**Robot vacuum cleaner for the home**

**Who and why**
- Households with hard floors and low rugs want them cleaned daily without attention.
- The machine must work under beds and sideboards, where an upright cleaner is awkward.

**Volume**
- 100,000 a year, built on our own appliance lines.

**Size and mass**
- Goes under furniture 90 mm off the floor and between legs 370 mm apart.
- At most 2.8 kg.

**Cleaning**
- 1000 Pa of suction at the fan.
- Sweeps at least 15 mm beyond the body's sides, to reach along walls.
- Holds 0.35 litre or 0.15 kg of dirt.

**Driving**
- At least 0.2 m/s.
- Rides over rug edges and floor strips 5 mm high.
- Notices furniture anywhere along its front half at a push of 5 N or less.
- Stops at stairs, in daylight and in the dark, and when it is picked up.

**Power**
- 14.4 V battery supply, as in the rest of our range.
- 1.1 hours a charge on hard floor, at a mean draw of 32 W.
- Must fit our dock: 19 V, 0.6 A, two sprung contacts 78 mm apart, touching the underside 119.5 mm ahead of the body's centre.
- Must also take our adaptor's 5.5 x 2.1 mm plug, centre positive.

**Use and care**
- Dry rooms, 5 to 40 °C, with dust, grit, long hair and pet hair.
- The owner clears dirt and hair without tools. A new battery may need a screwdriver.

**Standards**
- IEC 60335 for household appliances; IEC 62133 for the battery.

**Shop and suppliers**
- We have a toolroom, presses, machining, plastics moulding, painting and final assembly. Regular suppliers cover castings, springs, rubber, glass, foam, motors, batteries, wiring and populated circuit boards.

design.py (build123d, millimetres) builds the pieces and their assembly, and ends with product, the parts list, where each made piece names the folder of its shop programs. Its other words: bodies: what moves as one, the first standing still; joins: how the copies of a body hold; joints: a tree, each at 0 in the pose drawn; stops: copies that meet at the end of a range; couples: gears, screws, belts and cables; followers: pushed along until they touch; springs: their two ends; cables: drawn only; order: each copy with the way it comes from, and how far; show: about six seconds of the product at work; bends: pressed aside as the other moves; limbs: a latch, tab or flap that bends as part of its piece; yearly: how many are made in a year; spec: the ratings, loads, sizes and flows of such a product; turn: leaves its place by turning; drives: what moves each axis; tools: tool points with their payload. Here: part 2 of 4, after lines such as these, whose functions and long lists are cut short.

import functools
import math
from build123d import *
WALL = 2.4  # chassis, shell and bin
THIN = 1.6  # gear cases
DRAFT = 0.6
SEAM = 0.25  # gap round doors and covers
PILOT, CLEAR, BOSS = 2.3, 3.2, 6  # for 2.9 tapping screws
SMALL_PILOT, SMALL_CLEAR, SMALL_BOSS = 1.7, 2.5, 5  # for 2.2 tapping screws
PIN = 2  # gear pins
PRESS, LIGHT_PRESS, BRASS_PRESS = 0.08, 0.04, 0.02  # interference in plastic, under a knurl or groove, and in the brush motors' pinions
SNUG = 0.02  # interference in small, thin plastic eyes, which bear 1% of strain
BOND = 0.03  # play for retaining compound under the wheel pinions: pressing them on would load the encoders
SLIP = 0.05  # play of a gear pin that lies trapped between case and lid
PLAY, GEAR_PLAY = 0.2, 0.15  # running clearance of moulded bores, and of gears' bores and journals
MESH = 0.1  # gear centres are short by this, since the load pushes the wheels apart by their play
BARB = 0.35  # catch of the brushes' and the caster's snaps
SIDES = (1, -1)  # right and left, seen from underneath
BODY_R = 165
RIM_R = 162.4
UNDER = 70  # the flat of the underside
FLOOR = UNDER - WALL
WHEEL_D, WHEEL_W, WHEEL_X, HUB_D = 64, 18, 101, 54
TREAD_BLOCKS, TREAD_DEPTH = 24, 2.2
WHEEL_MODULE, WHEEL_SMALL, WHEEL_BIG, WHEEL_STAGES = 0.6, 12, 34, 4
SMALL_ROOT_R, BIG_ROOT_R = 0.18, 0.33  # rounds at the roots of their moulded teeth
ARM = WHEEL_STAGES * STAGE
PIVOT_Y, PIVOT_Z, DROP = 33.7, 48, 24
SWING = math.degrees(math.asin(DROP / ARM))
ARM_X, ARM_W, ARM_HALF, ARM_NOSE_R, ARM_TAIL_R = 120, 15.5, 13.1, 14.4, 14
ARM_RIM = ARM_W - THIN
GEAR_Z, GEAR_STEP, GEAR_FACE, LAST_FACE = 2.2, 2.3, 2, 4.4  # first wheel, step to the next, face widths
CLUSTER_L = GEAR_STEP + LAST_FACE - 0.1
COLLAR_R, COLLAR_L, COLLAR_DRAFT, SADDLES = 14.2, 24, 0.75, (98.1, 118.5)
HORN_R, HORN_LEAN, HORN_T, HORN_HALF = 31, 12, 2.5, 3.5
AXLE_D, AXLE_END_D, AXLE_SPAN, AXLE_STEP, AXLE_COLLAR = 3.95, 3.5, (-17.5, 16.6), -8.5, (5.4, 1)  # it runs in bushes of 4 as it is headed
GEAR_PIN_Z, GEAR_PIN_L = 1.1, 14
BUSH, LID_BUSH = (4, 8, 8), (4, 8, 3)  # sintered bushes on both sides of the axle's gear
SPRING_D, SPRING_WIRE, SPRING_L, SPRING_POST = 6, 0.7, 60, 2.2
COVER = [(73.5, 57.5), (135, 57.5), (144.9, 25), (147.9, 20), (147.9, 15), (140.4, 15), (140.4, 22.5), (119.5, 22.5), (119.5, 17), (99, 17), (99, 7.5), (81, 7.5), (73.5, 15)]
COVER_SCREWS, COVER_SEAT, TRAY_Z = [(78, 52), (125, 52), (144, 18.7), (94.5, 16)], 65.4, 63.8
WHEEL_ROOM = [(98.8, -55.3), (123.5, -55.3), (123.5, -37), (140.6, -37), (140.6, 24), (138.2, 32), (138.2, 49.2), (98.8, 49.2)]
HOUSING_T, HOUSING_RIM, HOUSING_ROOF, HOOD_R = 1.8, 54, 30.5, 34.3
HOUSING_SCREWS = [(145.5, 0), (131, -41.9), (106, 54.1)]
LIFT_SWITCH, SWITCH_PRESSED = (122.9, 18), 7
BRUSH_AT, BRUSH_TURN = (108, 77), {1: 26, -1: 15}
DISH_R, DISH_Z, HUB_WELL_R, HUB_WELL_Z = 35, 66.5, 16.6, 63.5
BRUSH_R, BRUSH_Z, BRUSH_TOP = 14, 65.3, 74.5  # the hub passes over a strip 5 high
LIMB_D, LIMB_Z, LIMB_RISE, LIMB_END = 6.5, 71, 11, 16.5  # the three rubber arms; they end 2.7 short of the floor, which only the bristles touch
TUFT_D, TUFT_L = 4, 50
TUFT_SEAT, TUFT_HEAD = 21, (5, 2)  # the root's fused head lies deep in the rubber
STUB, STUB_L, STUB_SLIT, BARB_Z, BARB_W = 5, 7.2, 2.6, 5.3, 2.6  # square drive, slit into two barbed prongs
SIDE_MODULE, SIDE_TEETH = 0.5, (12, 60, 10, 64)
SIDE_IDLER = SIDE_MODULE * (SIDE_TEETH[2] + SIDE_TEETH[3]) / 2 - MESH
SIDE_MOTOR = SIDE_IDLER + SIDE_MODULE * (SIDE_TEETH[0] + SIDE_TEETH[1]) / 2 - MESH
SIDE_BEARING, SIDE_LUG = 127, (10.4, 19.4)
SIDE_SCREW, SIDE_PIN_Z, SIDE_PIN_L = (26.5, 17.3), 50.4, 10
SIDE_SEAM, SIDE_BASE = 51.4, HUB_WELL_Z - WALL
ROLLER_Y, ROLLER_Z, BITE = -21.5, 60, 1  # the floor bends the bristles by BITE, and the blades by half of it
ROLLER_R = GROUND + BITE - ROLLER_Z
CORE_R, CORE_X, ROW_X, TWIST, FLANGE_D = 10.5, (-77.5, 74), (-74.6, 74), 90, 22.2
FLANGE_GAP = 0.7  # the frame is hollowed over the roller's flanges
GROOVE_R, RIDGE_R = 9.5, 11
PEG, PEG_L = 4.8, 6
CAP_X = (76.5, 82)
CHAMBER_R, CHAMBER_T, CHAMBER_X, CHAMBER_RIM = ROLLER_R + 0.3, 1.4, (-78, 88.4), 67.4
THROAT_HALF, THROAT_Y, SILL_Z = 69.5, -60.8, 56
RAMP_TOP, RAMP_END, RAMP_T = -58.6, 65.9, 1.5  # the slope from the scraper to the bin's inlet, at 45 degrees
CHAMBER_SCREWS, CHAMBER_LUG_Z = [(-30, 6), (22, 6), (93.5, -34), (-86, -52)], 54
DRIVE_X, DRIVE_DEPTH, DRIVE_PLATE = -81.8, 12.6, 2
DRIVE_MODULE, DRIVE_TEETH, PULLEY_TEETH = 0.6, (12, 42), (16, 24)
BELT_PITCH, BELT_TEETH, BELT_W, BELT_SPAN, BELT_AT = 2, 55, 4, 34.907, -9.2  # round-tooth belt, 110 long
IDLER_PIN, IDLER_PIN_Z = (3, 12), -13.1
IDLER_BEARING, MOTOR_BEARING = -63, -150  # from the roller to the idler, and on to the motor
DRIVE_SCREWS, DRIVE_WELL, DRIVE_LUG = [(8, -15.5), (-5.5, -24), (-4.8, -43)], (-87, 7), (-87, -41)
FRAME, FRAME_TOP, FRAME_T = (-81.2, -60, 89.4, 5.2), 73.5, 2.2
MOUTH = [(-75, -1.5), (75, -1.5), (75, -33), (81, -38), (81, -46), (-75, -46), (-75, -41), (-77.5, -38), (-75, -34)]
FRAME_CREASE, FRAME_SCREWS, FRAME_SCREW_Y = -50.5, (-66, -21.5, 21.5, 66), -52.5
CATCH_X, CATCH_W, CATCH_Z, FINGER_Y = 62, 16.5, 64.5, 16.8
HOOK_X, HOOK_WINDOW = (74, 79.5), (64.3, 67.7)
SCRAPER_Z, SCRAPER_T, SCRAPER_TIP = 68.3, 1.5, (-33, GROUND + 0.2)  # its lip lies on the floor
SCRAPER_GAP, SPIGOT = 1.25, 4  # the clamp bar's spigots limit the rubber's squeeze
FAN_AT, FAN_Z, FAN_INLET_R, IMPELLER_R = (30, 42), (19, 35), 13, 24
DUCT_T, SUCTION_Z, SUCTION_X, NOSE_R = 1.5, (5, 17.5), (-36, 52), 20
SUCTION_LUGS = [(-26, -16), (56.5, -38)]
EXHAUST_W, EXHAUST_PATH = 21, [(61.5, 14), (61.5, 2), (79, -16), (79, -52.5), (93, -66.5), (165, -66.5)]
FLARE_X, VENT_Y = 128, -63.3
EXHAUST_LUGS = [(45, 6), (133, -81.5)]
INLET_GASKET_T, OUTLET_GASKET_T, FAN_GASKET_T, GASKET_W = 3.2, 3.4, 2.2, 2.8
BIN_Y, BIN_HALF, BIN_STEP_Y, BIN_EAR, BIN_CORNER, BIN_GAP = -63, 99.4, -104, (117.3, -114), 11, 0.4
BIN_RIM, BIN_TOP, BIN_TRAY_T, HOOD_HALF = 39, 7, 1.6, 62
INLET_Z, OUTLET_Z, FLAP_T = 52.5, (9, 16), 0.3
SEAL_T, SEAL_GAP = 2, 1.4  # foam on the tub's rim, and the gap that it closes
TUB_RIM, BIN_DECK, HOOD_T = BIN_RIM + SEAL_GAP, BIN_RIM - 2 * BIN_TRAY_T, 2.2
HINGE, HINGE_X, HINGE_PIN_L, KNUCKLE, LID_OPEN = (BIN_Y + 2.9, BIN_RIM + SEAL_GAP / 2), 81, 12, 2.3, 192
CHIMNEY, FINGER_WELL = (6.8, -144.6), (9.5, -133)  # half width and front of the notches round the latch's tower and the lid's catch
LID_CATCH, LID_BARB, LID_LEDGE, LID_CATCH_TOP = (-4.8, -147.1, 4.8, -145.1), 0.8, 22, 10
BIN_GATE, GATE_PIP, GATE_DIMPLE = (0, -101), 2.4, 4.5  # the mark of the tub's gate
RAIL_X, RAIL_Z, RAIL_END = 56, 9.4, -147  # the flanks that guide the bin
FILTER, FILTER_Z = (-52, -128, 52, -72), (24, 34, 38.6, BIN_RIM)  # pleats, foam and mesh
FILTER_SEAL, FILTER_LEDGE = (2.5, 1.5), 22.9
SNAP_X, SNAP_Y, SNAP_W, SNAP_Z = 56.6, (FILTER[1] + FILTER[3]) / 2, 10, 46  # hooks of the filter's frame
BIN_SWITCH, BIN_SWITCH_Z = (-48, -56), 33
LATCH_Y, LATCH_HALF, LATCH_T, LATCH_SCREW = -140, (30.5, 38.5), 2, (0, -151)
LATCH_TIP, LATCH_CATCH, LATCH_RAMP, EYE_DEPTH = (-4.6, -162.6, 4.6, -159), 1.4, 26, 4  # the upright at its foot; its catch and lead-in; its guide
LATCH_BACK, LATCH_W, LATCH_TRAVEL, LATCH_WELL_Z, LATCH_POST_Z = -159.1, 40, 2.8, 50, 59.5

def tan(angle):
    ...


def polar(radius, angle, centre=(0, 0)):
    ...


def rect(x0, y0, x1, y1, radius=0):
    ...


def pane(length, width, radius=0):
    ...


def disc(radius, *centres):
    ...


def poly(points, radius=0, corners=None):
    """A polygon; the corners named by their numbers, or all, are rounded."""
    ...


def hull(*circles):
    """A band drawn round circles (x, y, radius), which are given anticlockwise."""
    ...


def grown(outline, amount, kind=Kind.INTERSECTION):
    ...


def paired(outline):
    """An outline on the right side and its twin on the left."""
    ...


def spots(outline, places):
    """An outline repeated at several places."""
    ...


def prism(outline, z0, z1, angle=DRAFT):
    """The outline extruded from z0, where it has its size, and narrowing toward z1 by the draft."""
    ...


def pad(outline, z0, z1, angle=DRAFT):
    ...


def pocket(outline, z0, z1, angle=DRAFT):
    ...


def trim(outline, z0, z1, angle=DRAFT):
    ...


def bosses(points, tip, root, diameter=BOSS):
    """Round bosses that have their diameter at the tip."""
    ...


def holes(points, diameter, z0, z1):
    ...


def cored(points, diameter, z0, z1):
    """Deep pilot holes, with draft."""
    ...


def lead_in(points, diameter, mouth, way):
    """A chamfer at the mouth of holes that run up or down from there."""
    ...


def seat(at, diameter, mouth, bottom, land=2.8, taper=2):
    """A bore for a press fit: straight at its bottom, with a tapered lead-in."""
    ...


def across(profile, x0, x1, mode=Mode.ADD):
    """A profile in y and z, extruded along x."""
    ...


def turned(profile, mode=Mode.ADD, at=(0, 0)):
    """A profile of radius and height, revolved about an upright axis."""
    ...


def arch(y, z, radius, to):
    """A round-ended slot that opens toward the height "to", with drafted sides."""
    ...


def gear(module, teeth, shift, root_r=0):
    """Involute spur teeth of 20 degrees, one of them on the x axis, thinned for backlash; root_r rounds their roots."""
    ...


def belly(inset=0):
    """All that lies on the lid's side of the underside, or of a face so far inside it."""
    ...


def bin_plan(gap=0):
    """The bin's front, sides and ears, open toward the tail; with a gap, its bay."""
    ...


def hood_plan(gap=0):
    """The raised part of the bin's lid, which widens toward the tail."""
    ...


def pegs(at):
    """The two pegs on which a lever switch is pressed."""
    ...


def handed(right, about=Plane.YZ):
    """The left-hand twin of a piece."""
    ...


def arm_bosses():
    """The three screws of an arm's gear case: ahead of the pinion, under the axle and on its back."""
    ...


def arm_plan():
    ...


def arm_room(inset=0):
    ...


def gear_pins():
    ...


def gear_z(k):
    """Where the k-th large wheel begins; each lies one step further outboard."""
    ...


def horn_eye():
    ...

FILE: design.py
def make_arm_case_right():
    with BuildPart() as case:
        pad(arm_plan(), ARM_RIM, 0, 0.75)
        pad(hull((0, 0, HORN_HALF), (*horn_eye(), HORN_HALF)), ARM_RIM, ARM_RIM - HORN_T, 0)
        pad(disc(COLLAR_R), 0, -COLLAR_L, COLLAR_DRAFT)
        pad(disc(BUSH[1] / 2 + 2, (ARM, 0)), 0, -BUSH[2])
        pocket(arm_room(), ARM_RIM, THIN)
        pad(disc(SMALL_BOSS / 2, arm_bosses()[0]) + rect(-13, -SMALL_BOSS / 2, arm_bosses()[0][0], SMALL_BOSS / 2), ARM_RIM, THIN, -DRAFT)
        for k, at in enumerate(gear_pins()):
            bosses([at], gear_z(k) - 0.15, THIN, 5)
        bosses([(ARM, 0)], gear_z(WHEEL_STAGES - 1) - AXLE_COLLAR[1] - 0.15, THIN, 5.7)
        pocket(disc(12.4), 0, -COLLAR_L - 1, -DRAFT)  # the motor's can
        holes([(0, 0)], 6.6, 0, THIN)
        holes([(0, way * 8.5) for way in SIDES], 2.8, 0, THIN)
        seat((ARM, 0), BUSH[1] - PRESS, -BUSH[2], 0, 3.1, DRAFT)
        pocket(disc(BUSH[0] / 2 + 0.1, (ARM, 0)), ARM_RIM, 0, -DRAFT)
        holes(gear_pins(), PIN + SLIP, ARM_RIM, GEAR_PIN_Z - SLIP)
        for k, at in enumerate(gear_pins()):
            lead_in([at], PIN + SLIP, gear_z(k) - 0.15, -1)
        cored(arm_bosses(), SMALL_PILOT, ARM_RIM, ARM_RIM - 9)
        holes([horn_eye()], 3, ARM_RIM, 0)
    return case.part


def make_arm_case_left():
    return handed(make_arm_case_right(), Plane.XZ)


def make_arm_lid_right():
    with BuildPart() as lid:
        pad(arm_plan(), ARM_RIM, ARM_W, 0)
        pad((arm_room(0.1) - arm_room(1.1)) & rect(2, -20, ARM - 20, 20), ARM_RIM, ARM_RIM - 1.2, 0)  # stepped seam
        for k, at in enumerate(gear_pins()):
            bosses([at], gear_z(k) + CLUSTER_L + 0.15, ARM_RIM, 5)
        bosses(gear_pins(), ARM_W + 0.7, ARM_W, 4.4)
        holes(gear_pins(), PIN + SLIP, 0, GEAR_PIN_Z + GEAR_PIN_L + SLIP)
        for k, at in enumerate(gear_pins()):
            lead_in([at], PIN + SLIP, gear_z(k) + CLUSTER_L + 0.15, 1)
        pad(disc(LID_BUSH[1] / 2 + THIN, (ARM, 0)), ARM_W, ARM_RIM + LID_BUSH[2] + 1, 0)  # a closed hub round the axle's outer bush
        holes([(ARM, 0)], LID_BUSH[1] - PRESS, ARM_RIM, ARM_RIM + LID_BUSH[2])
        lead_in([(ARM, 0)], LID_BUSH[1] - PRESS, ARM_RIM, 1)
        holes(arm_bosses(), SMALL_CLEAR, ARM_W, 0)
    return lid.part


def make_arm_lid_left():
    return handed(make_arm_lid_right(), Plane.XZ)


def make_wheel_pinion():
    with BuildPart() as pinion:
        pad(gear(WHEEL_MODULE, WHEEL_SMALL, 0.35), 0, 5, 0)
        holes([(0, 0)], 2 + BOND, 0, 5)
    return pinion.part


def make_wheel_cluster():
    with BuildPart() as cluster:
        pad(gear(WHEEL_MODULE, WHEEL_BIG, -0.35, BIG_ROOT_R), 0, GEAR_FACE, 0)
        pad(gear(WHEEL_MODULE, WHEEL_SMALL, 0.35, SMALL_ROOT_R), GEAR_FACE, CLUSTER_L, 0)
        holes([(0, 0)], PIN + GEAR_PLAY, 0, CLUSTER_L)
        lead_in([(0, 0)], PIN + GEAR_PLAY, 0, 1)
    return cluster.part


def make_wheel_gear():
    with BuildPart() as wheel:
        pad(gear(WHEEL_MODULE, WHEEL_BIG, -0.35, BIG_ROOT_R), 0, LAST_FACE, 0)
        pocket(disc(7.4), LAST_FACE, 2.2)
        pad(disc(4), 2.2, ARM_RIM - gear_z(WHEEL_STAGES - 1) - 0.15, 0)
        holes([(0, 0)], AXLE_D - PRESS, 0, 5)
        lead_in([(0, 0)], AXLE_D - PRESS, 0, 1)
    return wheel.part


def axle_profile():
    start, end = AXLE_SPAN
    thin, full = AXLE_END_D / 2, AXLE_D / 2
    (collar, long), stop = AXLE_COLLAR, gear_z(WHEEL_STAGES - 1)
    shoulder = [(full, stop - long), (collar / 2, stop - long), (collar / 2, stop), (full, stop)]  # the gear is pressed against it
    return [(0, start), (thin - 0.3, start), (thin, start + 0.3), (thin, AXLE_STEP - 0.6), (full, AXLE_STEP), *shoulder, (full, end - 0.3), (full - 0.3, end), (0, end)]


def make_axle():  # knurled under the gear and in the hub
    with BuildPart() as axle:
        turned(poly(axle_profile()))
    return axle.part


def make_wheel_hub():
    """A dish that is closed on the inboard side, at z = 0, and open round the gear case's bearing."""
    socket = ARM_X - WHEEL_X + AXLE_STEP - 0.7
    with BuildPart() as hub:
        pad(disc(HUB_D / 2), WHEEL_W, 0)
        pocket(disc(HUB_D / 2 - 2), WHEEL_W, 2.2)
        with PolarLocations(0, 6):
            pad(rect(3, -0.7, HUB_D / 2 - 1.5, 0.7), 2, socket - 1)
        bosses([(0, 0)], socket, 2, 8.4)
        holes([(0, 0)], AXLE_END_D - LIGHT_PRESS, socket, 1.2)
    return hub.part


def make_tyre():
    middle, base = WHEEL_W / 2, WHEEL_D / 2 - TREAD_DEPTH
    block = poly([(base - 0.5, -2.7), (WHEEL_D / 2, -1.7), (WHEEL_D / 2, 1.7), (base - 0.5, 2.7)], 0.6, (1, 2))
    with BuildPart() as tyre:
        for row, end in enumerate((0, WHEEL_W)):  # two rows, staggered
            pad(disc(base), middle, end)
            with PolarLocations(0, TREAD_BLOCKS, row * 180 / TREAD_BLOCKS):
                pad(block, middle, end)
        pocket(disc(HUB_D / 2), WHEEL_W, 0)
    return tyre.part


def spring_post():
    """Where the suspension spring's far end is hooked: x, y and z on the right side."""
    y, z = polar(HORN_R, -90 - HORN_LEAN, (PIVOT_Y, PIVOT_Z))
    return ARM_X + ARM_RIM - HORN_T / 2, y - 0.8 - SPRING_L + SPRING_POST, z


def saddle_r(x):
    """A saddle's radius follows the collar's draft, so that both have the same play."""
    return COLLAR_R - (ARM_X - x - 1) * tan(COLLAR_DRAFT) + PLAY / 2


def hood(inset):
    """The outside of a wheel housing, or with its wall as inset the room in it."""
    grow = HOUSING_T - inset
    with BuildPart() as crown:
        across(disc(HOOD_R + grow, (ROLLER_Y, PIVOT_Z)) + rect(-60, PIVOT_Z - 4, 20, 60), 90, 130)
        trim(rect(90, -70, WHEEL_ROOM[1][0] + grow, 30), HOUSING_RIM, 0)
        pad(rect(90, WHEEL_ROOM[2][1] - grow - 1, 150, 60), 60, HOUSING_ROOF - grow, 0)
        trim(grown(poly(WHEEL_ROOM, 3.2, (6,)), grow) if grow else poly(WHEEL_ROOM, 3.2, (6,)), HOUSING_RIM, 0)
    return crown.part


def make_wheel_housing_right():
    roof, (post_x, post_y, post_z) = HOUSING_ROOF - HOUSING_T, spring_post()
    with BuildPart() as housing:
        add(hood(0))
        pad(disc(4, *HOUSING_SCREWS) + rect(140, -4, HOUSING_SCREWS[0][0], 4) + spots(pane(8, 4), [(x, y - math.copysign(2, y)) for x, y in HOUSING_SCREWS[1:]]), HOUSING_RIM, HOUSING_RIM - 2, 0)
        pad(disc(1 + PRESS / 2, *pegs(LIFT_SWITCH)), roof, roof - 5.5, 0)
        bosses([(post_x, post_y)], post_z - 4, roof + 1, 3.6)
        pad(spots(rect(-1, -6, 1, 11), [(post_x, post_y)]), post_z + SPRING_D / 2 + 0.4, roof + 1, -DRAFT)  # buttress of the spring's post
        add(hood(HOUSING_T), mode=Mode.SUBTRACT)
        pad(rect(SADDLES[1] - 1.2, 17.5, SADDLES[1] + 1.3, 50), HOUSING_ROOF - 1, HOUSING_RIM)
        pad(rect(ARM_X + ARM_W + 0.2, PIVOT_Y - 2.5, 139, PIVOT_Y + 2.5), HOUSING_ROOF - 1, HOUSING_RIM)  # keeps the arm against the saddle
        pad(rect(124.5, ROLLER_Y - 0.8, 139, ROLLER_Y + 0.8), HOUSING_ROOF - 1, PIVOT_Z - ARM_TAIL_R)  # upper stop
        across(arch(PIVOT_Y, PIVOT_Z, saddle_r(SADDLES[0]), HOUSING_RIM + 1), 90, 100, Mode.SUBTRACT)
        across(arch(PIVOT_Y, PIVOT_Z, saddle_r(SADDLES[1]), HOUSING_RIM + 1), 115, 121, Mode.SUBTRACT)
        pocket(rect(post_x - 2, 24.8, post_x + 2, 44), roof - 1, HOUSING_ROOF + 0.1, 0)  # the horn's slot
        holes(HOUSING_SCREWS, CLEAR, HOUSING_RIM, HOUSING_RIM - 2)
    return housing.part


def make_wheel_housing_left():
    return handed(make_wheel_housing_right())


def arm_place(side):
    return Location(Plane((side * ARM_X, PIVOT_Y, PIVOT_Z), x_dir=(0, *polar(1, 180 - SWING)), z_dir=(side, 0, 0)))


def make_wheel_cover_right():
    """It continues the underside and the side brush's dish. Its rear edge is the arm's lower stop."""
    with BuildPart() as inside:
        pad(disc(DISH_R + 2, BRUSH_AT), UNDER, TRAY_Z + 0.3)
        pad(disc(4.6, *COVER_SCREWS), UNDER, TRAY_Z)
        pad(spots(pane(2, 27.6), [(x, PIVOT_Y) for x in SADDLES]), UNDER, HOUSING_RIM + 1)
        across(disc(saddle_r(SADDLES[0]), (PIVOT_Y, PIVOT_Z)), 90, 105, Mode.SUBTRACT)
        across(disc(saddle_r(SADDLES[1]), (PIVOT_Y, PIVOT_Z)), 105, 120, Mode.SUBTRACT)
    with BuildPart() as cover:
        add(belly())
        add(belly(WALL), mode=Mode.SUBTRACT)
        add(inside.part & belly(WALL / 2))
        trim(poly(COVER, 2, (0, 1, 3, 4, 11, 12)), HOUSING_RIM, UNDER + 1)
        pocket(disc(DISH_R + 2.8, BRUSH_AT), UNDER + 6, DISH_Z, 20)
        pocket(disc(3.1, *COVER_SCREWS), UNDER + 1, COVER_SEAT)
        holes(COVER_SCREWS, CLEAR, UNDER, TRAY_Z)
        add(prism(rect(0, -ARM_HALF - 0.02, ARM, 0), -0.3, ARM_W + 0.8, 0)[0].moved(arm_place(1)), mode=Mode.SUBTRACT)
    return cover.part


def make_wheel_cover_left():
    with BuildPart() as cover:
        mirror(make_wheel_cover_right(), about=Plane.YZ)
        holes([DRIVE_WELL], 7, UNDER, FLOOR)
    return cover.part


def make_suspension_spring():
    with BuildPart() as spring:
        radius = (SPRING_D - SPRING_WIRE) / 2
        pad(disc(SPRING_D / 2) - disc(SPRING_D / 2 - SPRING_WIRE), 2 * radius, SPRING_L - 2 * radius, 0)
        for end, way in ((0, 1), (SPRING_L, -1)):  # a hook at each end
            wire, centre = disc(SPRING_WIRE / 2 - 0.02, (-radius, 0)), end + way * radius
            pad(wire, centre + way * (radius + 1), centre, 0)
            revolve(wire.moved(Location((0, 0, centre))), Axis((0, 0, centre), (0, -way, 0)), 180)
        trim(disc(SPRING_D), 0, SPRING_L, 0)
    return spring.part


# Side brushes. A gear case's own origin is on the brush's axis, and its x runs to the motor.


def side_room(gap=0):
    """The hollow of a side brush's gear case, round its two wheels and the motor's screws."""
    return disc(16.9 + gap) + disc(15.9 + gap, (SIDE_IDLER, 0)) + hull((SIDE_IDLER + 6, 0, 11.6 + gap), (SIDE_MOTOR, 0, 11.6 + gap))


def side_ears():
    return [(SIDE_LUG[0], way * SIDE_LUG[1]) for way in SIDES]


def side_screws():
    """Two screws shut the gear case before it goes into the chassis."""
    return [(SIDE_SCREW[0], way * SIDE_SCREW[1]) for way in SIDES]


def side_plan():
    return side_room(THIN) + hull(*[(x, y, 3.3) for x, y in side_ears()]) + disc(SMALL_BOSS / 2 + 0.4, *side_screws())


def make_side_case():
    floor = SIDE_BASE - THIN
    with BuildPart() as case:
        pad(side_room(THIN), SIDE_SEAM, SIDE_BASE, 1)
        pad(side_plan(), SIDE_SEAM, SIDE_SEAM + THIN, 1)
        pad(disc(SMALL_BOSS / 2, *side_screws()), SIDE_SEAM, SIDE_SEAM + 7, 1)
        pad(disc(5.6), SIDE_BASE, HUB_WELL_Z + 1.5, 1)
        pocket(side_room(), SIDE_SEAM, floor, 1)
        pad(disc(5.6) + disc(2.6, (SIDE_IDLER, 0)), floor, floor - 0.4, 0)
        pocket(disc(4 + GEAR_PLAY / 2), floor - 0.5, UNDER, 0.7)
        holes([(SIDE_IDLER, 0)], PIN + SLIP, floor - 1, SIDE_PIN_Z + SIDE_PIN_L + SLIP)
        lead_in([(SIDE_IDLER, 0)], PIN + SLIP, floor - 0.4, 1)
        cored(side_screws(), SMALL_PILOT, SIDE_SEAM, SIDE_SEAM + 5.8)
        holes(side_ears(), CLEAR, SIDE_SEAM, UNDER)
    return case.part


def make_side_lid():
    with BuildPart() as lid:
        pad(side_plan(), SIDE_SEAM, SIDE_SEAM - THIN, 0)
        pad((side_room(-0.1) - side_room(-1.1)) & (rect(-20, -20, -6, 20) + rect(SIDE_MOTOR + 6, -20, 60, 20)), SIDE_SEAM, SIDE_SEAM + 1.2, 0)
        pad(disc(3) + disc(2.6, (SIDE_IDLER, 0)), SIDE_SEAM, SIDE_SEAM + 1, 0)
        holes([(0, 0)], 3.6 + GEAR_PLAY, SIDE_SEAM + 2, SIDE_SEAM - THIN)
        holes([(SIDE_IDLER, 0)], PIN + SLIP, SIDE_SEAM + 2, SIDE_PIN_Z - SLIP)
        lead_in([(SIDE_IDLER, 0)], PIN + SLIP, SIDE_SEAM + 1, -1)
        holes(side_screws(), SMALL_CLEAR, SIDE_SEAM, 0)
        holes([(SIDE_MOTOR, 0)], 6.6, SIDE_SEAM, 0)
        holes([(SIDE_MOTOR, way * 8.5) for way in SIDES], 2.8, SIDE_SEAM, 0)
        holes(side_ears(), CLEAR, SIDE_SEAM, 0)
    return lid.part


def make_side_pinion():
    with BuildPart() as pinion:
        pad(gear(SIDE_MODULE, SIDE_TEETH[0], 0.4), 0, 4, 0)
        holes([(0, 0)], 2 - BRASS_PRESS, 0, 4)
    return pinion.part


def make_side_cluster():
    with BuildPart() as cluster:
        pad(gear(SIDE_MODULE, SIDE_TEETH[1], -0.4), 0, 2.5, 0)
        pad(gear(SIDE_MODULE, SIDE_TEETH[2], 0.4), 2.5, 6.3, 0)
        holes([(0, 0)], PIN + GEAR_PLAY, 0, 7)
        lead_in([(0, 0)], PIN + GEAR_PLAY, 0, 1)
    return cluster.part


def make_side_gear(slides=True):
    face, tip, catch, reach = SIDE_BASE - THIN - 0.55, BRUSH_Z + STUB_L, BRUSH_Z + BARB_Z, STUB / 2 + BARB
    foot = [(2, catch - 0.5), (reach, catch + 0.2)] if slides else [(2, BRUSH_Z), (reach + 0.1, BRUSH_Z), (reach, catch + 0.2)]
    with BuildPart() as barbs:
        extrude(Plane.XZ * paired(poly([*foot, (reach - 0.02, catch + 0.6), (2.2, tip), (2, tip)])), BARB_W, both=True)
        trim(pane(10, BARB_W), BRUSH_Z, tip)
    with BuildPart() as wheel:
        pad(gear(SIDE_MODULE, SIDE_TEETH[3], -0.4), face - 3, face, 0)
        pad(disc(2.8), face - 3, SIDE_SEAM + 1.15, 0)
        pad(disc(1.8), SIDE_SEAM + 1.15, SIDE_SEAM - THIN, 0)
        pad(disc(4), face, BRUSH_Z)
        pad(pane(STUB, STUB, 0.5), BRUSH_Z, tip)
        add(barbs.part)
        pocket(pane(STUB_SLIT, STUB + 1), tip, BRUSH_Z + 0.5)
        pocket(disc(1.1), BRUSH_Z + 0.5, face - 3)
    return wheel.part


def make_felt_washer():
    with BuildPart() as washer:
        pad(disc(11) - disc(5.8), 0, 2, 0)
    return washer.part


def brush_crest():
    return poly([polar(12.6, 120 * k + 60) for k in range(3)], 4)


def barb_window(turn):
    """A side core's hole in the brush's hard middle; a barb catches on its edge. Each of the socket's four faces has one, so the brush snaps on any way round."""
    with BuildPart() as core:
        extrude(Rot(0, 0, turn) * Plane.YZ.offset(2).location * rect(-BARB_W / 2 - 0.2, BRUSH_Z + BARB_Z - 0.25, BARB_W / 2 + 0.2, BRUSH_Z + STUB_L), 50, taper=-DRAFT)
    return core.part


def make_brush_core(slides=True):
    """The hard middle of a side brush, with the square socket."""
    with BuildPart() as core:
        pad(disc(BRUSH_R - 2), BRUSH_Z, BRUSH_Z + 2, 0)
        pad(brush_crest(), BRUSH_Z + 2, BRUSH_TOP, 3)
        fillet(core.faces().sort_by(Axis.Z)[-1].edges(), 1)
        pocket(pane(STUB + 0.15, STUB + 0.15, 0.5), BRUSH_Z, BRUSH_Z + STUB_L + 0.4)
        if slides:
            add([barb_window(90 * k) for k in range(4)], mode=Mode.SUBTRACT)
    return core.part


def limb_place(k, along=0):
    """A place on the k-th rubber arm's axis, with z pointing out along it."""
    return Rot(0, 0, 120 * k) * Location((BRUSH_R, 0, LIMB_Z), (0, 90 - LIMB_RISE, 0)) * Location((0, 0, along))


def tuft_root(past=0):
    """The bundle within its arm, with the head into which the bristles' ends are fused."""
    head, neck = TUFT_HEAD[0] / 2, TUFT_HEAD[1] - TUFT_SEAT
    with BuildPart() as root:
        turned(poly([(0, past), (0, -TUFT_SEAT), (TUFT_D / 2 - 0.5, -TUFT_SEAT), (head, 1 - TUFT_SEAT), (head, neck), (TUFT_D / 2, neck + 0.2), (TUFT_D / 2, past)]))
    return root.part


def make_brush_arms(tufts=True):
    """Moulded over the hard middle and the tufts' roots."""
    with BuildPart() as arms:
        turned(poly([(0, BRUSH_Z), (BRUSH_R - 0.3, BRUSH_Z), (BRUSH_R, LIMB_Z), (BRUSH_R - 1.5, BRUSH_TOP - 2), (0, BRUSH_TOP - 0.5)], 1.5, (3,)))
        with Locations(*[limb_place(k) for k in range(3)]):
            pad(disc(LIMB_D / 2), -7, LIMB_END, 0)
        add(make_brush_core(), mode=Mode.SUBTRACT)
        pocket(pane(STUB + 1, STUB + 1), BRUSH_Z - 1, BRUSH_Z + 9, 0)
        if tufts:
            with Locations(*[limb_place(k, LIMB_END) for k in range(3)]):
                add(tuft_root(1), mode=Mode.SUBTRACT)
    return arms.part


def make_tuft():
    """A bundle of nylon bristles that fans out and trails toward +y."""
    with BuildPart() as tuft:
        add(tuft_root())
        for row, count in enumerate((5, 6, 5)):
            for k in range(count):
                x, y = 0.9 * (row - 1), 0.6 * (k - (count - 1) / 2)
                bend = Vector(x * 5, 40 + y * 17 + x * 2)  # degrees through which this strand curves
                way, radius = bend.normalized(), (TUFT_L - 2 * ((row + k) % 3)) / math.radians(bend.length)
                revolve(disc(0.25, (x, y)), Axis(Vector(x, y) + way * radius, (-way.Y, way.X, 0)), bend.length)
    return tuft.part


# Roller. Its own z runs along the product's x, and its own x and y are the product's y and z.


def twisted(section, turn=0):
    """A section that winds along the roller, as a row does."""
    start = section.face().moved(Location((0, 0, ROW_X[0]), turn - TWIST / 2))
    return Solid.extrude_linear_with_rotation(start, (0, 0, 0), (0, 0, ROW_X[1] - ROW_X[0]), TWIST)


def make_roller_core():
    ridges = [polar(r, 90 * k + a) for k in range(4) for r, a in ((RIDGE_R, -13), (GROOVE_R, 0), (RIDGE_R, 13), (CORE_R, 24), (CORE_R + 0.3, 36), (CORE_R - 0.4, 45), (CORE_R + 0.3, 54), (CORE_R, 66))]
    with BuildPart() as core:
        add(twisted(poly(ridges)))
        pad(disc(FLANGE_D / 2), ROW_X[0], CORE_X[0], 0)
        pad(pane(PEG, PEG, 0.6), CORE_X[0], CORE_X[0] - PEG_L)
        pocket(disc(8.2), CORE_X[1], ROW_X[0])
    return core.part


def row_section(outline):
    """The section of a blade or a row of bristles from half its outline, on a root that lies in the core's groove."""
    half = [polar(RIDGE_R, 13, (0.05, 0)), *outline]
    return poly([(GROOVE_R + 0.05, 0), *half, *[(x, -y) for x, y in half[::-1]]])


def make_roller_blade():
    with BuildPart() as blade:
        add(twisted(row_section([(13, 1.1), (ROLLER_R - BITE / 2, 0.6)])))
    return blade.part


def make_bristle_row():
    with BuildPart() as row:
        add(twisted(row_section([(13, 2), (ROLLER_R - 0.3, 3.2), (17, 1.5), (ROLLER_R, 1.2), (17, 0.4)])))
    return row.part


def make_roller_plug():
    with BuildPart() as plug:
        pad(disc(FLANGE_D / 2), CORE_X[1], CORE_X[1] + 2, 0)
        pad(disc(8.2 - SLIP / 2), CORE_X[1], CORE_X[1] - 10)
        pocket(disc(6.4) - disc(3.6), CORE_X[1] - 10, CORE_X[1])
        seat((0, 0), 4 - LIGHT_PRESS, CORE_X[1] + 2, CORE_X[1] - 8, 6)
    return plug.part


def make_roller_cap():
    """It closes the chamber's end and carries a 684 ball bearing."""
    top = FRAME_TOP - FRAME_T - ROLLER_Z - 0.15
    outline = arch(0, 0, CHAMBER_R - 0.15, CHAMBER_RIM - ROLLER_Z) + rect(-18, 0, 18, top)
    with BuildPart() as cap:
        pad(outline, CAP_X[1], CAP_X[0])
        pocket(grown(outline, -THIN) - disc(6.6), CAP_X[1], CAP_X[0] + THIN, 1)
        seat((0, 0), 9 - PRESS, CAP_X[0], CAP_X[0] + 4.2)
        pocket(disc(3.6), CAP_X[0] + 4.2, CAP_X[1], 5)
    return cap.part


def chamber(inset):
    """The outside of the roller's housing, or with its wall as inset the room in it."""
    grow = CHAMBER_T - inset
    radius, back = CHAMBER_R + grow, THROAT_Y if grow else THROAT_Y - 1
    with BuildPart() as throat:
        pad(rect(-THROAT_HALF - grow, back, THROAT_HALF + grow, ROLLER_Y), CHAMBER_RIM, ROLLER_Z - radius + 0.02)
    with BuildPart() as body:
        across(arch(ROLLER_Y, ROLLER_Z, radius, CHAMBER_RIM), -90, 100)
        trim(rect(CHAMBER_X[0] - grow, -70, CHAMBER_X[1] + grow, 20), CHAMBER_RIM, 0)
        add(throat.part)
    return body.part


def make_roller_housing():
    roof = ROLLER_Z - CHAMBER_R - CHAMBER_T
    walls = [(CHAMBER_SCREWS[0][0], 0), (CHAMBER_SCREWS[1][0], 0), (CHAMBER_X[1] + 1, CHAMBER_SCREWS[2][1]), (-THROAT_HALF - 1, CHAMBER_SCREWS[3][1])]
    with BuildPart() as ears:
        for at, wall in zip(CHAMBER_SCREWS, walls):
            pad(hull((*at, 3.25), (*wall, 3.25)), CHAMBER_RIM, CHAMBER_LUG_Z - 2)
        pocket(rect(-100, -70, 100, 20) - rect(CHAMBER_X[0] - 2.2, -45, CHAMBER_X[1] + 1.8, 1.9) - rect(-THROAT_HALF - 2.3, -70, THROAT_HALF + 2.3, -40), CHAMBER_RIM, CHAMBER_LUG_Z)
    with BuildPart() as housing:
        add(chamber(0))
        add(ears.part)
        pad(rect(-THROAT_HALF - 3.3, THROAT_Y, THROAT_HALF + 3.3, THROAT_Y + 2), CHAMBER_RIM, roof - 2)  # backs the inlet's gasket
        bosses(SUCTION_LUGS, SUCTION_Z[1], ROLLER_Z - CHAMBER_R + 1)
        pad(spots(rect(-6.5, -3, 6.5, 2), [BIN_SWITCH]), roof + 1, BIN_SWITCH_Z)
        pad(disc(1 + PRESS / 2, *pegs(BIN_SWITCH)), BIN_SWITCH_Z, BIN_SWITCH_Z - 5.5, 0)
        add(chamber(CHAMBER_T), mode=Mode.SUBTRACT)
        pad(rect(CHAMBER_X[0] - 1, ROLLER_Y - 0.6, ROW_X[0] - 0.6, ROLLER_Y + 0.6), roof + 0.5, ROLLER_Z - FLANGE_D / 2 - 1)  # keeps the cap out if the roller is turned end for end
        pocket(rect(-90, THROAT_Y - 1, 90, THROAT_Y + 3), CHAMBER_RIM + 1, CATCH_Z - 1)
        pocket(rect(-90, THROAT_Y - 1, 90, THROAT_Y + 0.65), CHAMBER_RIM + 1, SILL_Z - 0.1)
        across(arch(ROLLER_Y, ROLLER_Z, 11.1, CHAMBER_RIM + 1), -90, CHAMBER_X[0] + 1, Mode.SUBTRACT)
        holes(CHAMBER_SCREWS, CLEAR, CHAMBER_LUG_Z + 1, CHAMBER_LUG_Z - 3)
        cored(SUCTION_LUGS, PILOT, SUCTION_Z[1], roof - 1)
    return housing.part


def drive_axes():
    """The roller's, the idler's and the motor's axis in the drive case."""
    idler = polar(BELT_SPAN, IDLER_BEARING)
    return (0, 0), idler, polar(DRIVE_MODULE * sum(DRIVE_TEETH) / 2 - MESH, MOTOR_BEARING, idler)


def drive_plan(grow=0):
    roller, idler, motor = drive_axes()
    return hull((*roller, 12.4 + grow), (*motor, 12.9 + grow), (*idler, 15.4 + grow))


def drive_well_core():
    """The pilot hole for the screw that comes up through the chassis."""
    with BuildPart() as core:
        with BuildSketch(Plane.XZ.offset(ROLLER_Z - CHAMBER_LUG_Z + 10.5)):
            with Locations((DRIVE_WELL[1] - ROLLER_Y, DRIVE_WELL[0] - DRIVE_X)):
                Circle(PILOT / 2 - 0.08)
        extrude(amount=-60, taper=-DRAFT)
    return core.part


def make_drive_case(slides=True):
    """Its motor face is at z = 0, and it is open toward -z."""
    roller, idler, motor = drive_axes()
    face, lug, well = CHAMBER_LUG_Z - ROLLER_Z, DRIVE_LUG[1] - ROLLER_Y, DRIVE_WELL[1] - ROLLER_Y
    with BuildPart() as case:
        pad(drive_plan(), -DRIVE_DEPTH, 0)
        pad(rect(lug - 4, face - 2, -9, face) + rect(well - 3.2, face - 10, well + 3.2, face) + rect(14, face - 16, well, face - 7.5), -DRIVE_DEPTH, 0)
        pad(disc(11), 0, CHAMBER_X[0] - DRIVE_X)
        pocket(drive_plan(-THIN) - disc(SMALL_BOSS / 2, *DRIVE_SCREWS), -DRIVE_DEPTH, -DRIVE_PLATE)
        pocket(disc(3.8, *DRIVE_SCREWS), -DRIVE_DEPTH, -DRIVE_DEPTH + 2, 0)
        pad(disc(2.6, idler), -DRIVE_PLATE, -DRIVE_PLATE - 0.3, 0)
        seat(roller, 19 - PRESS, -3, 2.8)  # seat of a 6800 ball bearing
        holes([roller], 16.5, 0, 5)
        holes([idler], IDLER_PIN[0] + SLIP, -4, IDLER_PIN_Z + IDLER_PIN[1] + SLIP)
        holes([motor], 10.1, -4, 0)
        holes([polar(8, MOTOR_BEARING + way * 90, motor) for way in SIDES], 2.8, -4, 0)
        cored(DRIVE_SCREWS, SMALL_PILOT, -DRIVE_DEPTH + 2, -DRIVE_PLATE - 2)
        pocket(rect(lug - CLEAR / 2, face - 3, lug + CLEAR / 2, face + 1), -DRIVE_DEPTH - 1, DRIVE_LUG[0] - DRIVE_X + CLEAR / 2)
        if slides:
            add(drive_well_core(), mode=Mode.SUBTRACT)
    return case.part


def make_drive_lid():
    roller, idler, _ = drive_axes()
    with BuildPart() as lid:
        pad(drive_plan(), -DRIVE_DEPTH, -DRIVE_DEPTH - THIN, 0)
        pad(disc(3.6, *DRIVE_SCREWS) + disc(3.6) + disc(3, idler), -DRIVE_DEPTH, -DRIVE_DEPTH + 0.6, 0)
        pad(disc(3.6, *DRIVE_SCREWS), -DRIVE_DEPTH, -DRIVE_DEPTH + 2, 0)
        pocket(disc(2.4, *DRIVE_SCREWS), -DRIVE_DEPTH - THIN, -DRIVE_DEPTH + 0.6)
        holes(DRIVE_SCREWS, SMALL_CLEAR, 0, -DRIVE_DEPTH)
        holes([roller], 4 + PLAY, 0, -DRIVE_DEPTH - THIN)
        holes([idler], IDLER_PIN[0] + SLIP, 0, IDLER_PIN_Z - SLIP)
    return lid.part

def pulley(teeth):
    """A pulley for a round-tooth belt of 2 mm pitch, with a groove on the x axis."""
    outside = teeth * BELT_PITCH / math.tau - 0.27
    groove = poly([(outside + 0.1, -0.76), (outside - 0.5, -0.58), (outside - 0.82, -0.26), (outside - 0.82, 0.26), (outside - 0.5, 0.58), (outside + 0.1, 0.76)], 0.4, (1, 2, 3, 4))
    return disc(outside) - spots(groove, [Rot(0, 0, 360 * k / teeth) for k in range(teeth)])


def make_roller_pinion():
    with BuildPart() as pinion:
        pad(gear(DRIVE_MODULE, DRIVE_TEETH[0], 0.35), 0, 4.4, 0)
        holes([(0, 0)], 2.3 - BRASS_PRESS, 0, 5)
    return pinion.part


def make_roller_idler():
    with BuildPart() as idler:
        pad(gear(DRIVE_MODULE, DRIVE_TEETH[1], -0.35), -2.45, -6.4, 0)
        pad(pulley(PULLEY_TEETH[0]), -6.4, -DRIVE_DEPTH + 0.75, 0)
        pocket(disc(9.6) - disc(3.6), -2.45, -4.4)
        holes([(0, 0)], IDLER_PIN[0] + GEAR_PLAY, 0, -DRIVE_DEPTH)
    return idler.part


def make_roller_pulley():
    hub_end = CHAMBER_X[0] - DRIVE_X
    with BuildPart() as wheel:
        pad(pulley(PULLEY_TEETH[1]), -6.8, -DRIVE_DEPTH + 0.75, 0)
        pad(disc(8.8), -6.8, -5.6, 0)
        pad(disc(6.2), -5.6, -2.2, 3)
        pad(disc(5 + PRESS / 2), -2.2, 0.4, 0)
        pad(disc(5 + PRESS / 2), 0.4, hub_end)
        pocket(disc(5) - disc(2), -DRIVE_DEPTH, -7.4)
        pad(disc(2), -DRIVE_DEPTH + 0.75, -DRIVE_DEPTH - THIN + 0.2, 0)
        pocket(pane(PEG + PLAY, PEG + PLAY, 0.4), hub_end, -4.6)
    return wheel.part


def catch_core():
    """The notch between a catch's barb and its thumb piece."""
    with BuildPart() as core:
        across(rect(6.1, CATCH_Z - 0.1, 60, UNDER), -CATCH_X - CATCH_W, CATCH_X + CATCH_W)
    return core.part


def make_roller_frame(slides=True):
    x0, y0, x1, y1 = FRAME
    under, screws = FRAME_TOP - FRAME_T, [(x, FRAME_SCREW_Y) for x in FRAME_SCREWS]
    slot = [(3, 55.8), (2.7, FRAME_TOP)]
    catch = [(1.45, FRAME_TOP), (1.7, 55.5), (2.6, 54), (5, 54), (6.1, 55.5), (7, CATCH_Z - 0.8), (7, UNDER), (9.4, UNDER), (9.2, FRAME_TOP - 1), (5, FRAME_TOP - 1), (4.5, 55.8), *slot]
    with BuildPart() as frame:
        pad(rect(*FRAME, 1.5), CHAMBER_RIM, FRAME_TOP)
        across(poly([(FRAME_CREASE, FRAME_TOP), (y0 - 1, UNDER + 0.4), (y0 - 1, 80), (FRAME_CREASE, 80)]), -90, 100, Mode.SUBTRACT)
        pocket(rect(81, y0, 95, 10), FRAME_TOP + 1, FRAME_TOP - 0.4, 0)
        pocket(rect(x0 + 2.6, -45.5, x1 - 1.8, 1.3) - rect(-75, -1.5, 75, 2) - rect(CAP_X[1] + 0.2, -36, CAP_X[1] + 1.8, -7), CHAMBER_RIM, under)
        pocket(rect(-CATCH_X + 11, 0.9, CATCH_X - 11, y1 - 1.8), CHAMBER_RIM, under)
        pocket(rect(x0 + 2.6, y0 + 1.8, x1 - 1.8, -45), CHAMBER_RIM, SCRAPER_Z + SCRAPER_GAP)
        across(disc(11.3, (ROLLER_Y, ROLLER_Z)), x0 - 1, CHAMBER_X[0] + 0.5, Mode.SUBTRACT)
        across(disc(FLANGE_D / 2 + FLANGE_GAP, (ROLLER_Y, ROLLER_Z)), CHAMBER_X[0] - 0.3, CAP_X[0] + 0.3, Mode.SUBTRACT)
        pocket(poly(MOUTH), FRAME_TOP + 1, CHAMBER_RIM - 1)
        for side in SIDES:
            across(poly([*slot, (12, FRAME_TOP), (12, 55.8)]), side * CATCH_X - CATCH_W / 2 - 1, side * CATCH_X + CATCH_W / 2 + 1, Mode.SUBTRACT)
            with BuildPart(mode=Mode.PRIVATE) as spring:
                across(poly(catch), side * CATCH_X - CATCH_W, side * CATCH_X + CATCH_W)
                trim(rect(side * CATCH_X - CATCH_W / 2, 0, side * CATCH_X + CATCH_W / 2, 12), FRAME_TOP, 50)
            add(spring.part)
        pad(paired(rect(HOOK_X[0], y0 - 2, HOOK_X[1], y0 + 1.8)), CHAMBER_RIM + 0.1, CHAMBER_RIM - 1.7, 0)  # hooks
        pocket(disc(2.4, *screws), FRAME_TOP + 1, UNDER + 1)
        holes(screws, SMALL_CLEAR, FRAME_TOP, CHAMBER_RIM)
        if slides:
            add(catch_core(), mode=Mode.SUBTRACT)
    return frame.part


def make_scraper():
    y, z = SCRAPER_TIP
    top = SCRAPER_Z + SCRAPER_T
    with BuildPart() as scraper:
        across(poly([(FRAME[1] + 2.2, SCRAPER_Z), (-43.6, SCRAPER_Z), (y, z - 0.5), (y - 0.5, z), (-44.2, top), (FRAME[1] + 2.2, top)]), -74.5, 74.5)
        holes([(x, FRAME_SCREW_Y) for x in FRAME_SCREWS], SPIGOT + 0.3, SCRAPER_Z, top)
    return scraper.part


def make_clamp_bar():
    """It clamps the scraper, and its front edge is the foot of the ramp."""
    half, screws, top = THROAT_HALF - 0.5, [(x, FRAME_SCREW_Y) for x in FRAME_SCREWS], RAMP_END + 0.3
    back, edge = FRAME[1] + 2.1, RAMP_TOP + top - INLET_Z
    with BuildPart() as bar:
        across(poly([(back, SCRAPER_Z), (back, top), (edge, top), (edge + 1.2, top + 1.2), (edge + 1.2, SCRAPER_Z)]), -half, half)
        pad(rect(0.5 - half, FRAME_SCREW_Y - 3.4, half - 0.5, FRAME_SCREW_Y - 2), top, top - 4)
        bosses(screws, top - 2.6, top, SMALL_BOSS)
        bosses(screws, SCRAPER_Z + SCRAPER_GAP, SCRAPER_Z, SPIGOT)
        cored(screws, SMALL_PILOT, SCRAPER_Z + SCRAPER_GAP, top - 3)
    return bar.part


def make_inlet_ramp():
    """It is bonded across the housing's throat: the slope leads the dirt up, and the back is the fourth side of the gasket's seat. Its ears lie on the throat's walls."""
    back, foot, ears = THROAT_Y + 0.7, RAMP_TOP + RAMP_END - INLET_Z - 0.9, CATCH_Z - 1
    under = foot - 1.2 - (RAMP_END - SILL_Z)
    slope = [(RAMP_TOP, INLET_Z), (foot, RAMP_END - 0.9), (foot, RAMP_END), (foot - 1.2, RAMP_END), (under, SILL_Z), (back + RAMP_T + 0.2, SILL_Z)]
    wall = [(back + RAMP_T + 0.1, ears + RAMP_T), (back + 0.1, ears + RAMP_T), (back, SILL_Z - 0.4), (THROAT_Y - 1, SILL_Z - 0.4), (THROAT_Y - 1, INLET_Z)]
    with BuildPart() as ramp:
        across(poly(slope + wall), -THROAT_HALF, THROAT_HALF)
        trim(rect(-THROAT_HALF, THROAT_Y, THROAT_HALF, ROLLER_Y), CHAMBER_RIM, BIN_RIM)
        pad(rect(-THROAT_HALF - 3, back + 0.1, THROAT_HALF + 3, back + RAMP_T + 0.1), ears + RAMP_T, ears, 0)
    return ramp.part


# Ducts


def suction_plan(inset=0, mouth=THROAT_Y):
    """A flat wedge from the bin's outlet to a round nose over the fan's inlet."""
    x0, x1 = SUCTION_X
    wedge = hull((x0 + 8, -52, 8 - inset), (x1 - 8, -52, 8 - inset), (*FAN_AT, NOSE_R - inset))
    return wedge + rect(x0 + inset, mouth, x1 - inset, -52)


def make_suction_duct():
    top, bottom = SUCTION_Z
    with BuildPart() as duct:
        pad(suction_plan() + rect(SUCTION_X[0] - 2.5, THROAT_Y, SUCTION_X[1] + 2.5, THROAT_Y + DUCT_T), bottom, top + DUCT_T)
        pad(spots(hull((0, 0, 4), (8, 0, 4)), SUCTION_LUGS[:1]) + spots(hull((-8, 0, 4), (0, 0, 4)), SUCTION_LUGS[1:]), bottom, bottom - DUCT_T)
        pocket(suction_plan(DUCT_T, THROAT_Y - 1), bottom - DUCT_T, top, -DRAFT)
        pad(rect(SUCTION_X[0] - 2.3, THROAT_Y + 0.1, SUCTION_X[1] + 2.3, THROAT_Y + DUCT_T - 0.1), bottom, bottom + 2.5, 0)
        holes([FAN_AT], 2 * FAN_INLET_R, bottom, top)
        holes(SUCTION_LUGS, CLEAR, bottom, top)
    return duct.part


def make_suction_lid():
    top = SUCTION_Z[0] + DUCT_T
    with BuildPart() as lid:
        pad(suction_plan(), top, SUCTION_Z[0], 0)
        pad(suction_plan(DUCT_T, THROAT_Y + 0.1) - suction_plan(DUCT_T + 1.1, THROAT_Y + DUCT_T), top, OUTLET_Z[0], 0)
    return lid.part


def exhaust_plan(width, past=0):
    (x, y), *rest = EXHAUST_PATH
    with BuildSketch() as plan:
        with BuildLine():
            FilletPolyline((x, y + past), *rest, radius=EXHAUST_W / 2 + 4)
        trace(line_width=width)
        edge = rest[-1][1] + width / 2
        add(poly([(FLARE_X, edge - 1), (FLARE_X + 40, edge - 1), (FLARE_X + 40, edge + 18), (FLARE_X, edge)]))  # it widens to the louvres
    return plan.sketch & disc(RIM_R - 0.8 + past)


def make_exhaust_duct():
    top, bottom = FAN_Z
    with BuildPart() as duct:
        pad(exhaust_plan(EXHAUST_W), bottom, top + DUCT_T)
        pad(spots(hull((0, 0, 3.8), (8, -3, 3.8)), EXHAUST_LUGS[:1]) + spots(hull((0, 0, 3.8), (0, 6, 3.8)), EXHAUST_LUGS[1:]), bottom, bottom - DUCT_T)
        pocket(exhaust_plan(EXHAUST_W - 2 * DUCT_T, 1), bottom - DUCT_T, top, -DRAFT)
        holes(EXHAUST_LUGS, CLEAR, bottom, bottom - DUCT_T)
    return duct.part


def make_exhaust_lid():
    top, inside = FAN_Z[0] + DUCT_T, EXHAUST_W - 2 * DUCT_T
    with BuildPart() as lid:
        pad(exhaust_plan(EXHAUST_W), top, FAN_Z[0], 0)
        pad(exhaust_plan(inside, -1) - exhaust_plan(inside - 2.2), top, top + 1.2, 0)
    return lid.part


def make_duct_sleeve():
    """It joins the fan's neck to the exhaust duct, and is stretched over both."""
    with BuildPart() as sleeve:
        pad(pane(EXHAUST_W + 2, FAN_Z[1] - FAN_Z[0] + 2, 1) - pane(EXHAUST_W - 0.6, FAN_Z[1] - FAN_Z[0] - 0.6), -4, 4, 0)
    return sleeve.part


def make_inlet_gasket():
    with BuildPart() as gasket:
        pad(pane(2 * (THROAT_HALF + GASKET_W), INLET_Z - BIN_RIM + 2 * GASKET_W, 1) - pane(2 * THROAT_HALF, INLET_Z - BIN_RIM, 1), 0, INLET_GASKET_T, 0)
    return gasket.part


def make_outlet_gasket():
    long, high = SUCTION_X[1] - SUCTION_X[0] - 2 * DUCT_T, OUTLET_Z[1] - OUTLET_Z[0]
    with BuildPart() as gasket:
        pad(pane(long + 2 * GASKET_W, high + 2 * GASKET_W, 1) - pane(long, high, 1), 0, OUTLET_GASKET_T, 0)
    return gasket.part


def make_fan_gasket():
    with BuildPart() as gasket:
        pad(disc(NOSE_R - 1) - disc(FAN_INLET_R), 0, FAN_GASKET_T, 0)
    return gasket.part


# Bin


def bin_outline(inset=0):
    """The bin's rim, with the channel for its latch."""
    return (bin_plan(-inset) & disc(BODY_R - 0.2 - inset)) - rect(-LATCH_W / 2 - 0.4 - inset, -180, LATCH_W / 2 + 0.4 + inset, LATCH_BACK + inset)


def notch(size, grow=0):
    half, front = size
    return rect(-half - grow, -180, half + grow, front + grow, 2 + grow)


def seam_outline(inset=0):
    """Where tub and lid meet: the seam goes round the latch's tower and the lid's catch."""
    return bin_outline(inset) - notch(CHIMNEY, inset)


def knuckle(x0, x1, way):
    """A hinge's eye on a bracket from the tub's front (way 1) or the lid's (way -1)."""
    (y, z), back = HINGE, BIN_Y - 0.6
    root, rim = z + way * (z - BIN_DECK), z + way * SEAL_GAP / 2
    profile = poly([(back, root), (y + KNUCKLE, root), (y + KNUCKLE, z - way * KNUCKLE), (y - KNUCKLE, z - way * KNUCKLE), (y - KNUCKLE, rim), (back, rim)], 1.5, (1, 2, 3))
    with BuildPart() as eye:
        for end in (root + way, z - way * (KNUCKLE + 1)):  # drafted both ways from the rim
            pad(rect(x0, back - 1, x1, y + KNUCKLE), rim, end)
        across(profile, x0 - 1, x1 + 1, Mode.INTERSECT)
    return eye.part


def hinge_core(side, diameter):
    """The hole for a hinge pin, drawn out to the side."""
    start, end = side * (HINGE_X - HINGE_PIN_L / 2 - 0.5), side * (HINGE_X + HINGE_PIN_L / 2 + 0.5)
    with BuildPart() as core:
        across(disc(diameter / 2, HINGE), start, end)
        across(disc(KNUCKLE, HINGE), end, side * 160)
    return core.part


def lid_catch(slides=True):
    """A tongue whose barb holds the lid down on its gasket. A finger draws it toward the tower, and the gasket lifts the lid."""
    (x0, back, x1, face), catch = LID_CATCH, LID_LEDGE - 0.05
    tip = CHIMNEY[1] + (BIN_RIM - LID_LEDGE) * tan(DRAFT) + LID_BARB
    barb = [(face, TUB_RIM), (face - 0.2, catch), (tip, catch)] if slides else [(tip + 0.2, TUB_RIM), (tip, catch)]
    with BuildPart() as tongue:
        across(poly([(back, TUB_RIM), *barb, (tip - 0.02, catch - 0.6), (face - 0.3, catch - 5), (face - 0.4, LID_CATCH_TOP), (back + 0.35, LID_CATCH_TOP)]), x0, x1)
        trim(rect(x0, back - 1, x1, tip + 1), TUB_RIM, LID_CATCH_TOP)
    return tongue.part


def latch_plan(gap=0):
    front, rear = LATCH_HALF
    plan = poly([(-front, LATCH_Y), (front, LATCH_Y), (rear + 2.5, LATCH_Y - 26), (-rear - 2.5, LATCH_Y - 26)], 2, (0, 1)) & disc(RIM_R - 1)
    return grown(plan, gap) if gap else plan


def latch_tower():
    """It carries the eye that guides the latch just under its tip. The eye's wings bear on the lid's hood against the gaskets' push."""
    base, top, half = LATCH_WELL_Z - 2.2, BIN_TOP, CHIMNEY[0] - 0.6
    lean = lambda z: (TUB_RIM - z) * tan(DRAFT)
    (x0, y0, x1, _), face = LATCH_TIP, LATCH_BACK - lean(top + EYE_DEPTH)
    with BuildPart() as tower:
        across(poly([(LATCH_BACK, TUB_RIM), (LATCH_BACK - lean(top), top), (LATCH_BACK + WALL - lean(top), top), (LATCH_BACK + WALL, TUB_RIM)]), -half, half)
        for side in SIDES:
            across(poly([(LATCH_BACK + 1, base), (LATCH_BACK + 1, top), (LATCH_BACK + WALL + 1, top), (LATCH_SCREW[1], base)]), side * 3, side * half)
        trim(rect(-half, -170, half, LATCH_SCREW[1]) - rect(-4, LATCH_BACK + WALL + 0.2, 4, 0), base, top)
        pad(rect(-FINGER_WELL[0] - 4, -170, FINGER_WELL[0] + 4, face) & disc(BODY_R - 0.8), top + EYE_DEPTH, top)
        slack = (UNDER - top - EYE_DEPTH) * tan(DRAFT) - GEAR_PLAY
        pocket(rect(x0 + slack - 0.2, y0 + slack, x1 - slack + 0.2, face - 0.05), top + EYE_DEPTH + 0.1, top - 1, DRAFT)
    return tower.part


def make_bin(slides=True):
    base = LATCH_WELL_Z - 2.2
    with BuildPart() as room:
        pad(seam_outline(WALL) - paired(rect(BIN_EAR[0] - 4.3, -130, 120, -100)), TUB_RIM, UNDER)
        add(belly(WALL), mode=Mode.INTERSECT)
        add(prism(latch_plan(2.3), UNDER, 50)[0] - belly(WALL + LATCH_T), mode=Mode.SUBTRACT)
    with BuildPart() as tub:
        pad(bin_outline(), TUB_RIM, UNDER + 1)
        add(belly(), mode=Mode.INTERSECT)
        add(room.part, mode=Mode.SUBTRACT)
        pocket(rect(1.2 - CHIMNEY[0], LATCH_BACK + WALL, CHIMNEY[0] - 1.2, LID_CATCH[1] - 0.2), TUB_RIM, base)
        pocket(disc(GATE_DIMPLE / 2, BIN_GATE) - disc(GATE_PIP / 2, BIN_GATE), UNDER, UNDER - 0.4, 0)
        add(prism(latch_plan(SEAM), UNDER, 50)[0] - belly(LATCH_T + 0.1), mode=Mode.SUBTRACT)
        pocket(disc(6.8, LATCH_SCREW), UNDER, LATCH_WELL_Z)
        bosses([LATCH_SCREW], LATCH_POST_Z, LATCH_WELL_Z, 5.8)
        holes([LATCH_SCREW], PILOT, LATCH_POST_Z, LATCH_WELL_Z)
        pocket(rect(-THROAT_HALF, BIN_Y - WALL - 1, THROAT_HALF, BIN_Y + 1), BIN_RIM - 1, INLET_Z)
        add(latch_tower())
        add(lid_catch(slides))
        for side in SIDES:
            for way in SIDES:
                add(knuckle(*sorted(side * HINGE_X + way * x for x in (3, HINGE_PIN_L / 2)), 1))
        if slides:
            add([hinge_core(side, PIN - SNUG) for side in SIDES], mode=Mode.SUBTRACT)
    return tub.part


def make_bin_gasket():
    """It runs round the tub's rim from one side of the inlet to the other."""
    with BuildPart() as gasket:
        pad(seam_outline() - seam_outline(WALL) - rect(-THROAT_HALF, BIN_Y - WALL - 1, THROAT_HALF, BIN_Y + 1), 0, SEAL_T, 0)
    return gasket.part


def outlet_core():
    with BuildPart() as core:
        extrude(Plane.XZ.offset(-BIN_Y + 3) * rect(SUCTION_X[0] + DUCT_T, OUTLET_Z[0], SUCTION_X[1] - DUCT_T, OUTLET_Z[1], 1), -60)
    return core.part


def make_bin_lid(slides=True):
    """Its hood holds the clean air; its wings ride on the bay's walls. It is hinged to the tub in front."""
    grooves = paired(rect(RAIL_X, -180, RAIL_X + 3.2, BIN_Y + 1))
    inside = bin_outline(HOOD_T) & hood_plan(-HOOD_T)
    hollow = inside - notch(FINGER_WELL, HOOD_T)
    shoulders = rect(-FINGER_WELL[0] - 4, LATCH_BACK - 0.5, FINGER_WELL[0] + 4, LATCH_BACK + 1)  # back the wings of the latch's eye
    with BuildPart() as lid:
        pad(seam_outline() + (shoulders - notch(FINGER_WELL)) + paired(rect(BIN_HALF - 2, BIN_STEP_Y + 2, BIN_HALF + 2.8, BIN_Y - BIN_CORNER - 1)), BIN_RIM, BIN_DECK)
        pad((bin_outline() & hood_plan()) + shoulders - notch(FINGER_WELL), BIN_RIM, BIN_TOP)
        pad(seam_outline() & notch(FINGER_WELL, 1), BIN_RIM, LID_LEDGE)  # the floor of the finger's well, on which the catch bears
        pocket(seam_outline(1.1), BIN_RIM, BIN_RIM - BIN_TRAY_T)
        pocket(inside - notch(CHIMNEY, HOOD_T), BIN_RIM, LID_LEDGE + HOOD_T)
        pocket(hollow, BIN_RIM, RAIL_Z + HOOD_T)
        pocket(hollow - paired(rect(RAIL_X - HOOD_T, -180, RAIL_X + 3.2 + HOOD_T, BIN_Y)), BIN_RIM, BIN_TOP + HOOD_T)
        pocket(grooves, BIN_TOP, RAIL_Z, 0)
        add([knuckle(side * HINGE_X - 3 + PLAY, side * HINGE_X + 3 - PLAY, -1) for side in SIDES])
        if slides:
            add([outlet_core(), *[hinge_core(side, PIN + PLAY) for side in SIDES]], mode=Mode.SUBTRACT)
    return lid.part


def make_filter_tray(slides=True):
    """It is welded into the lid and parts the dirt from the clean air. The filters go into its well from the dirty side, under two hooks."""
    top, well, catch = BIN_RIM - BIN_TRAY_T, rect(*FILTER, 2), SNAP_Z + 0.05
    barb = [(SNAP_X, BIN_RIM), (SNAP_X, catch), (SNAP_X + 0.7, catch)] if slides else [(SNAP_X + 0.8, BIN_RIM), (SNAP_X + 0.7, catch)]
    with BuildPart() as hooks:
        extrude(Plane.XZ.offset(-SNAP_Y) * paired(poly([*barb, (SNAP_X + 0.68, catch + 0.5), (SNAP_X - 0.2, catch + 4), (SNAP_X - 1.1, catch + 4), (SNAP_X - 1.3, BIN_RIM)])), SNAP_W, both=True)
        trim(rect(-70, SNAP_Y - SNAP_W / 2, 70, SNAP_Y + SNAP_W / 2), BIN_RIM, catch + 5)
    with BuildPart() as tray:
        pad(seam_outline(1.2), BIN_RIM, top, 0)
        pad(grown(well, 1.9), top, FILTER_LEDGE - BIN_TRAY_T)
        pad(rect(-THROAT_HALF - 2, BIN_Y - WALL - 2.2, THROAT_HALF + 2, BIN_Y - WALL - 0.7), BIN_RIM, BIN_RIM + 3, 0)  # carries the flap
        pocket(grown(well, 0.3), BIN_RIM, FILTER_LEDGE)
        pocket(filter_mouth(), FILTER_LEDGE, FILTER_LEDGE - BIN_TRAY_T, 0)
        add(hooks.part)
    return tray.part


def filter_mouth():
    (x0, y0, x1, y1), wide = FILTER, FILTER_SEAL[0]
    return rect(x0 + wide, y0 + wide, x1 - wide, y1 - wide, 1)


def make_filter_gasket():
    with BuildPart() as gasket:
        pad(rect(*FILTER, 2) - filter_mouth(), FILTER_LEDGE, FILTER_LEDGE + FILTER_SEAL[1], 0)
    return gasket.part
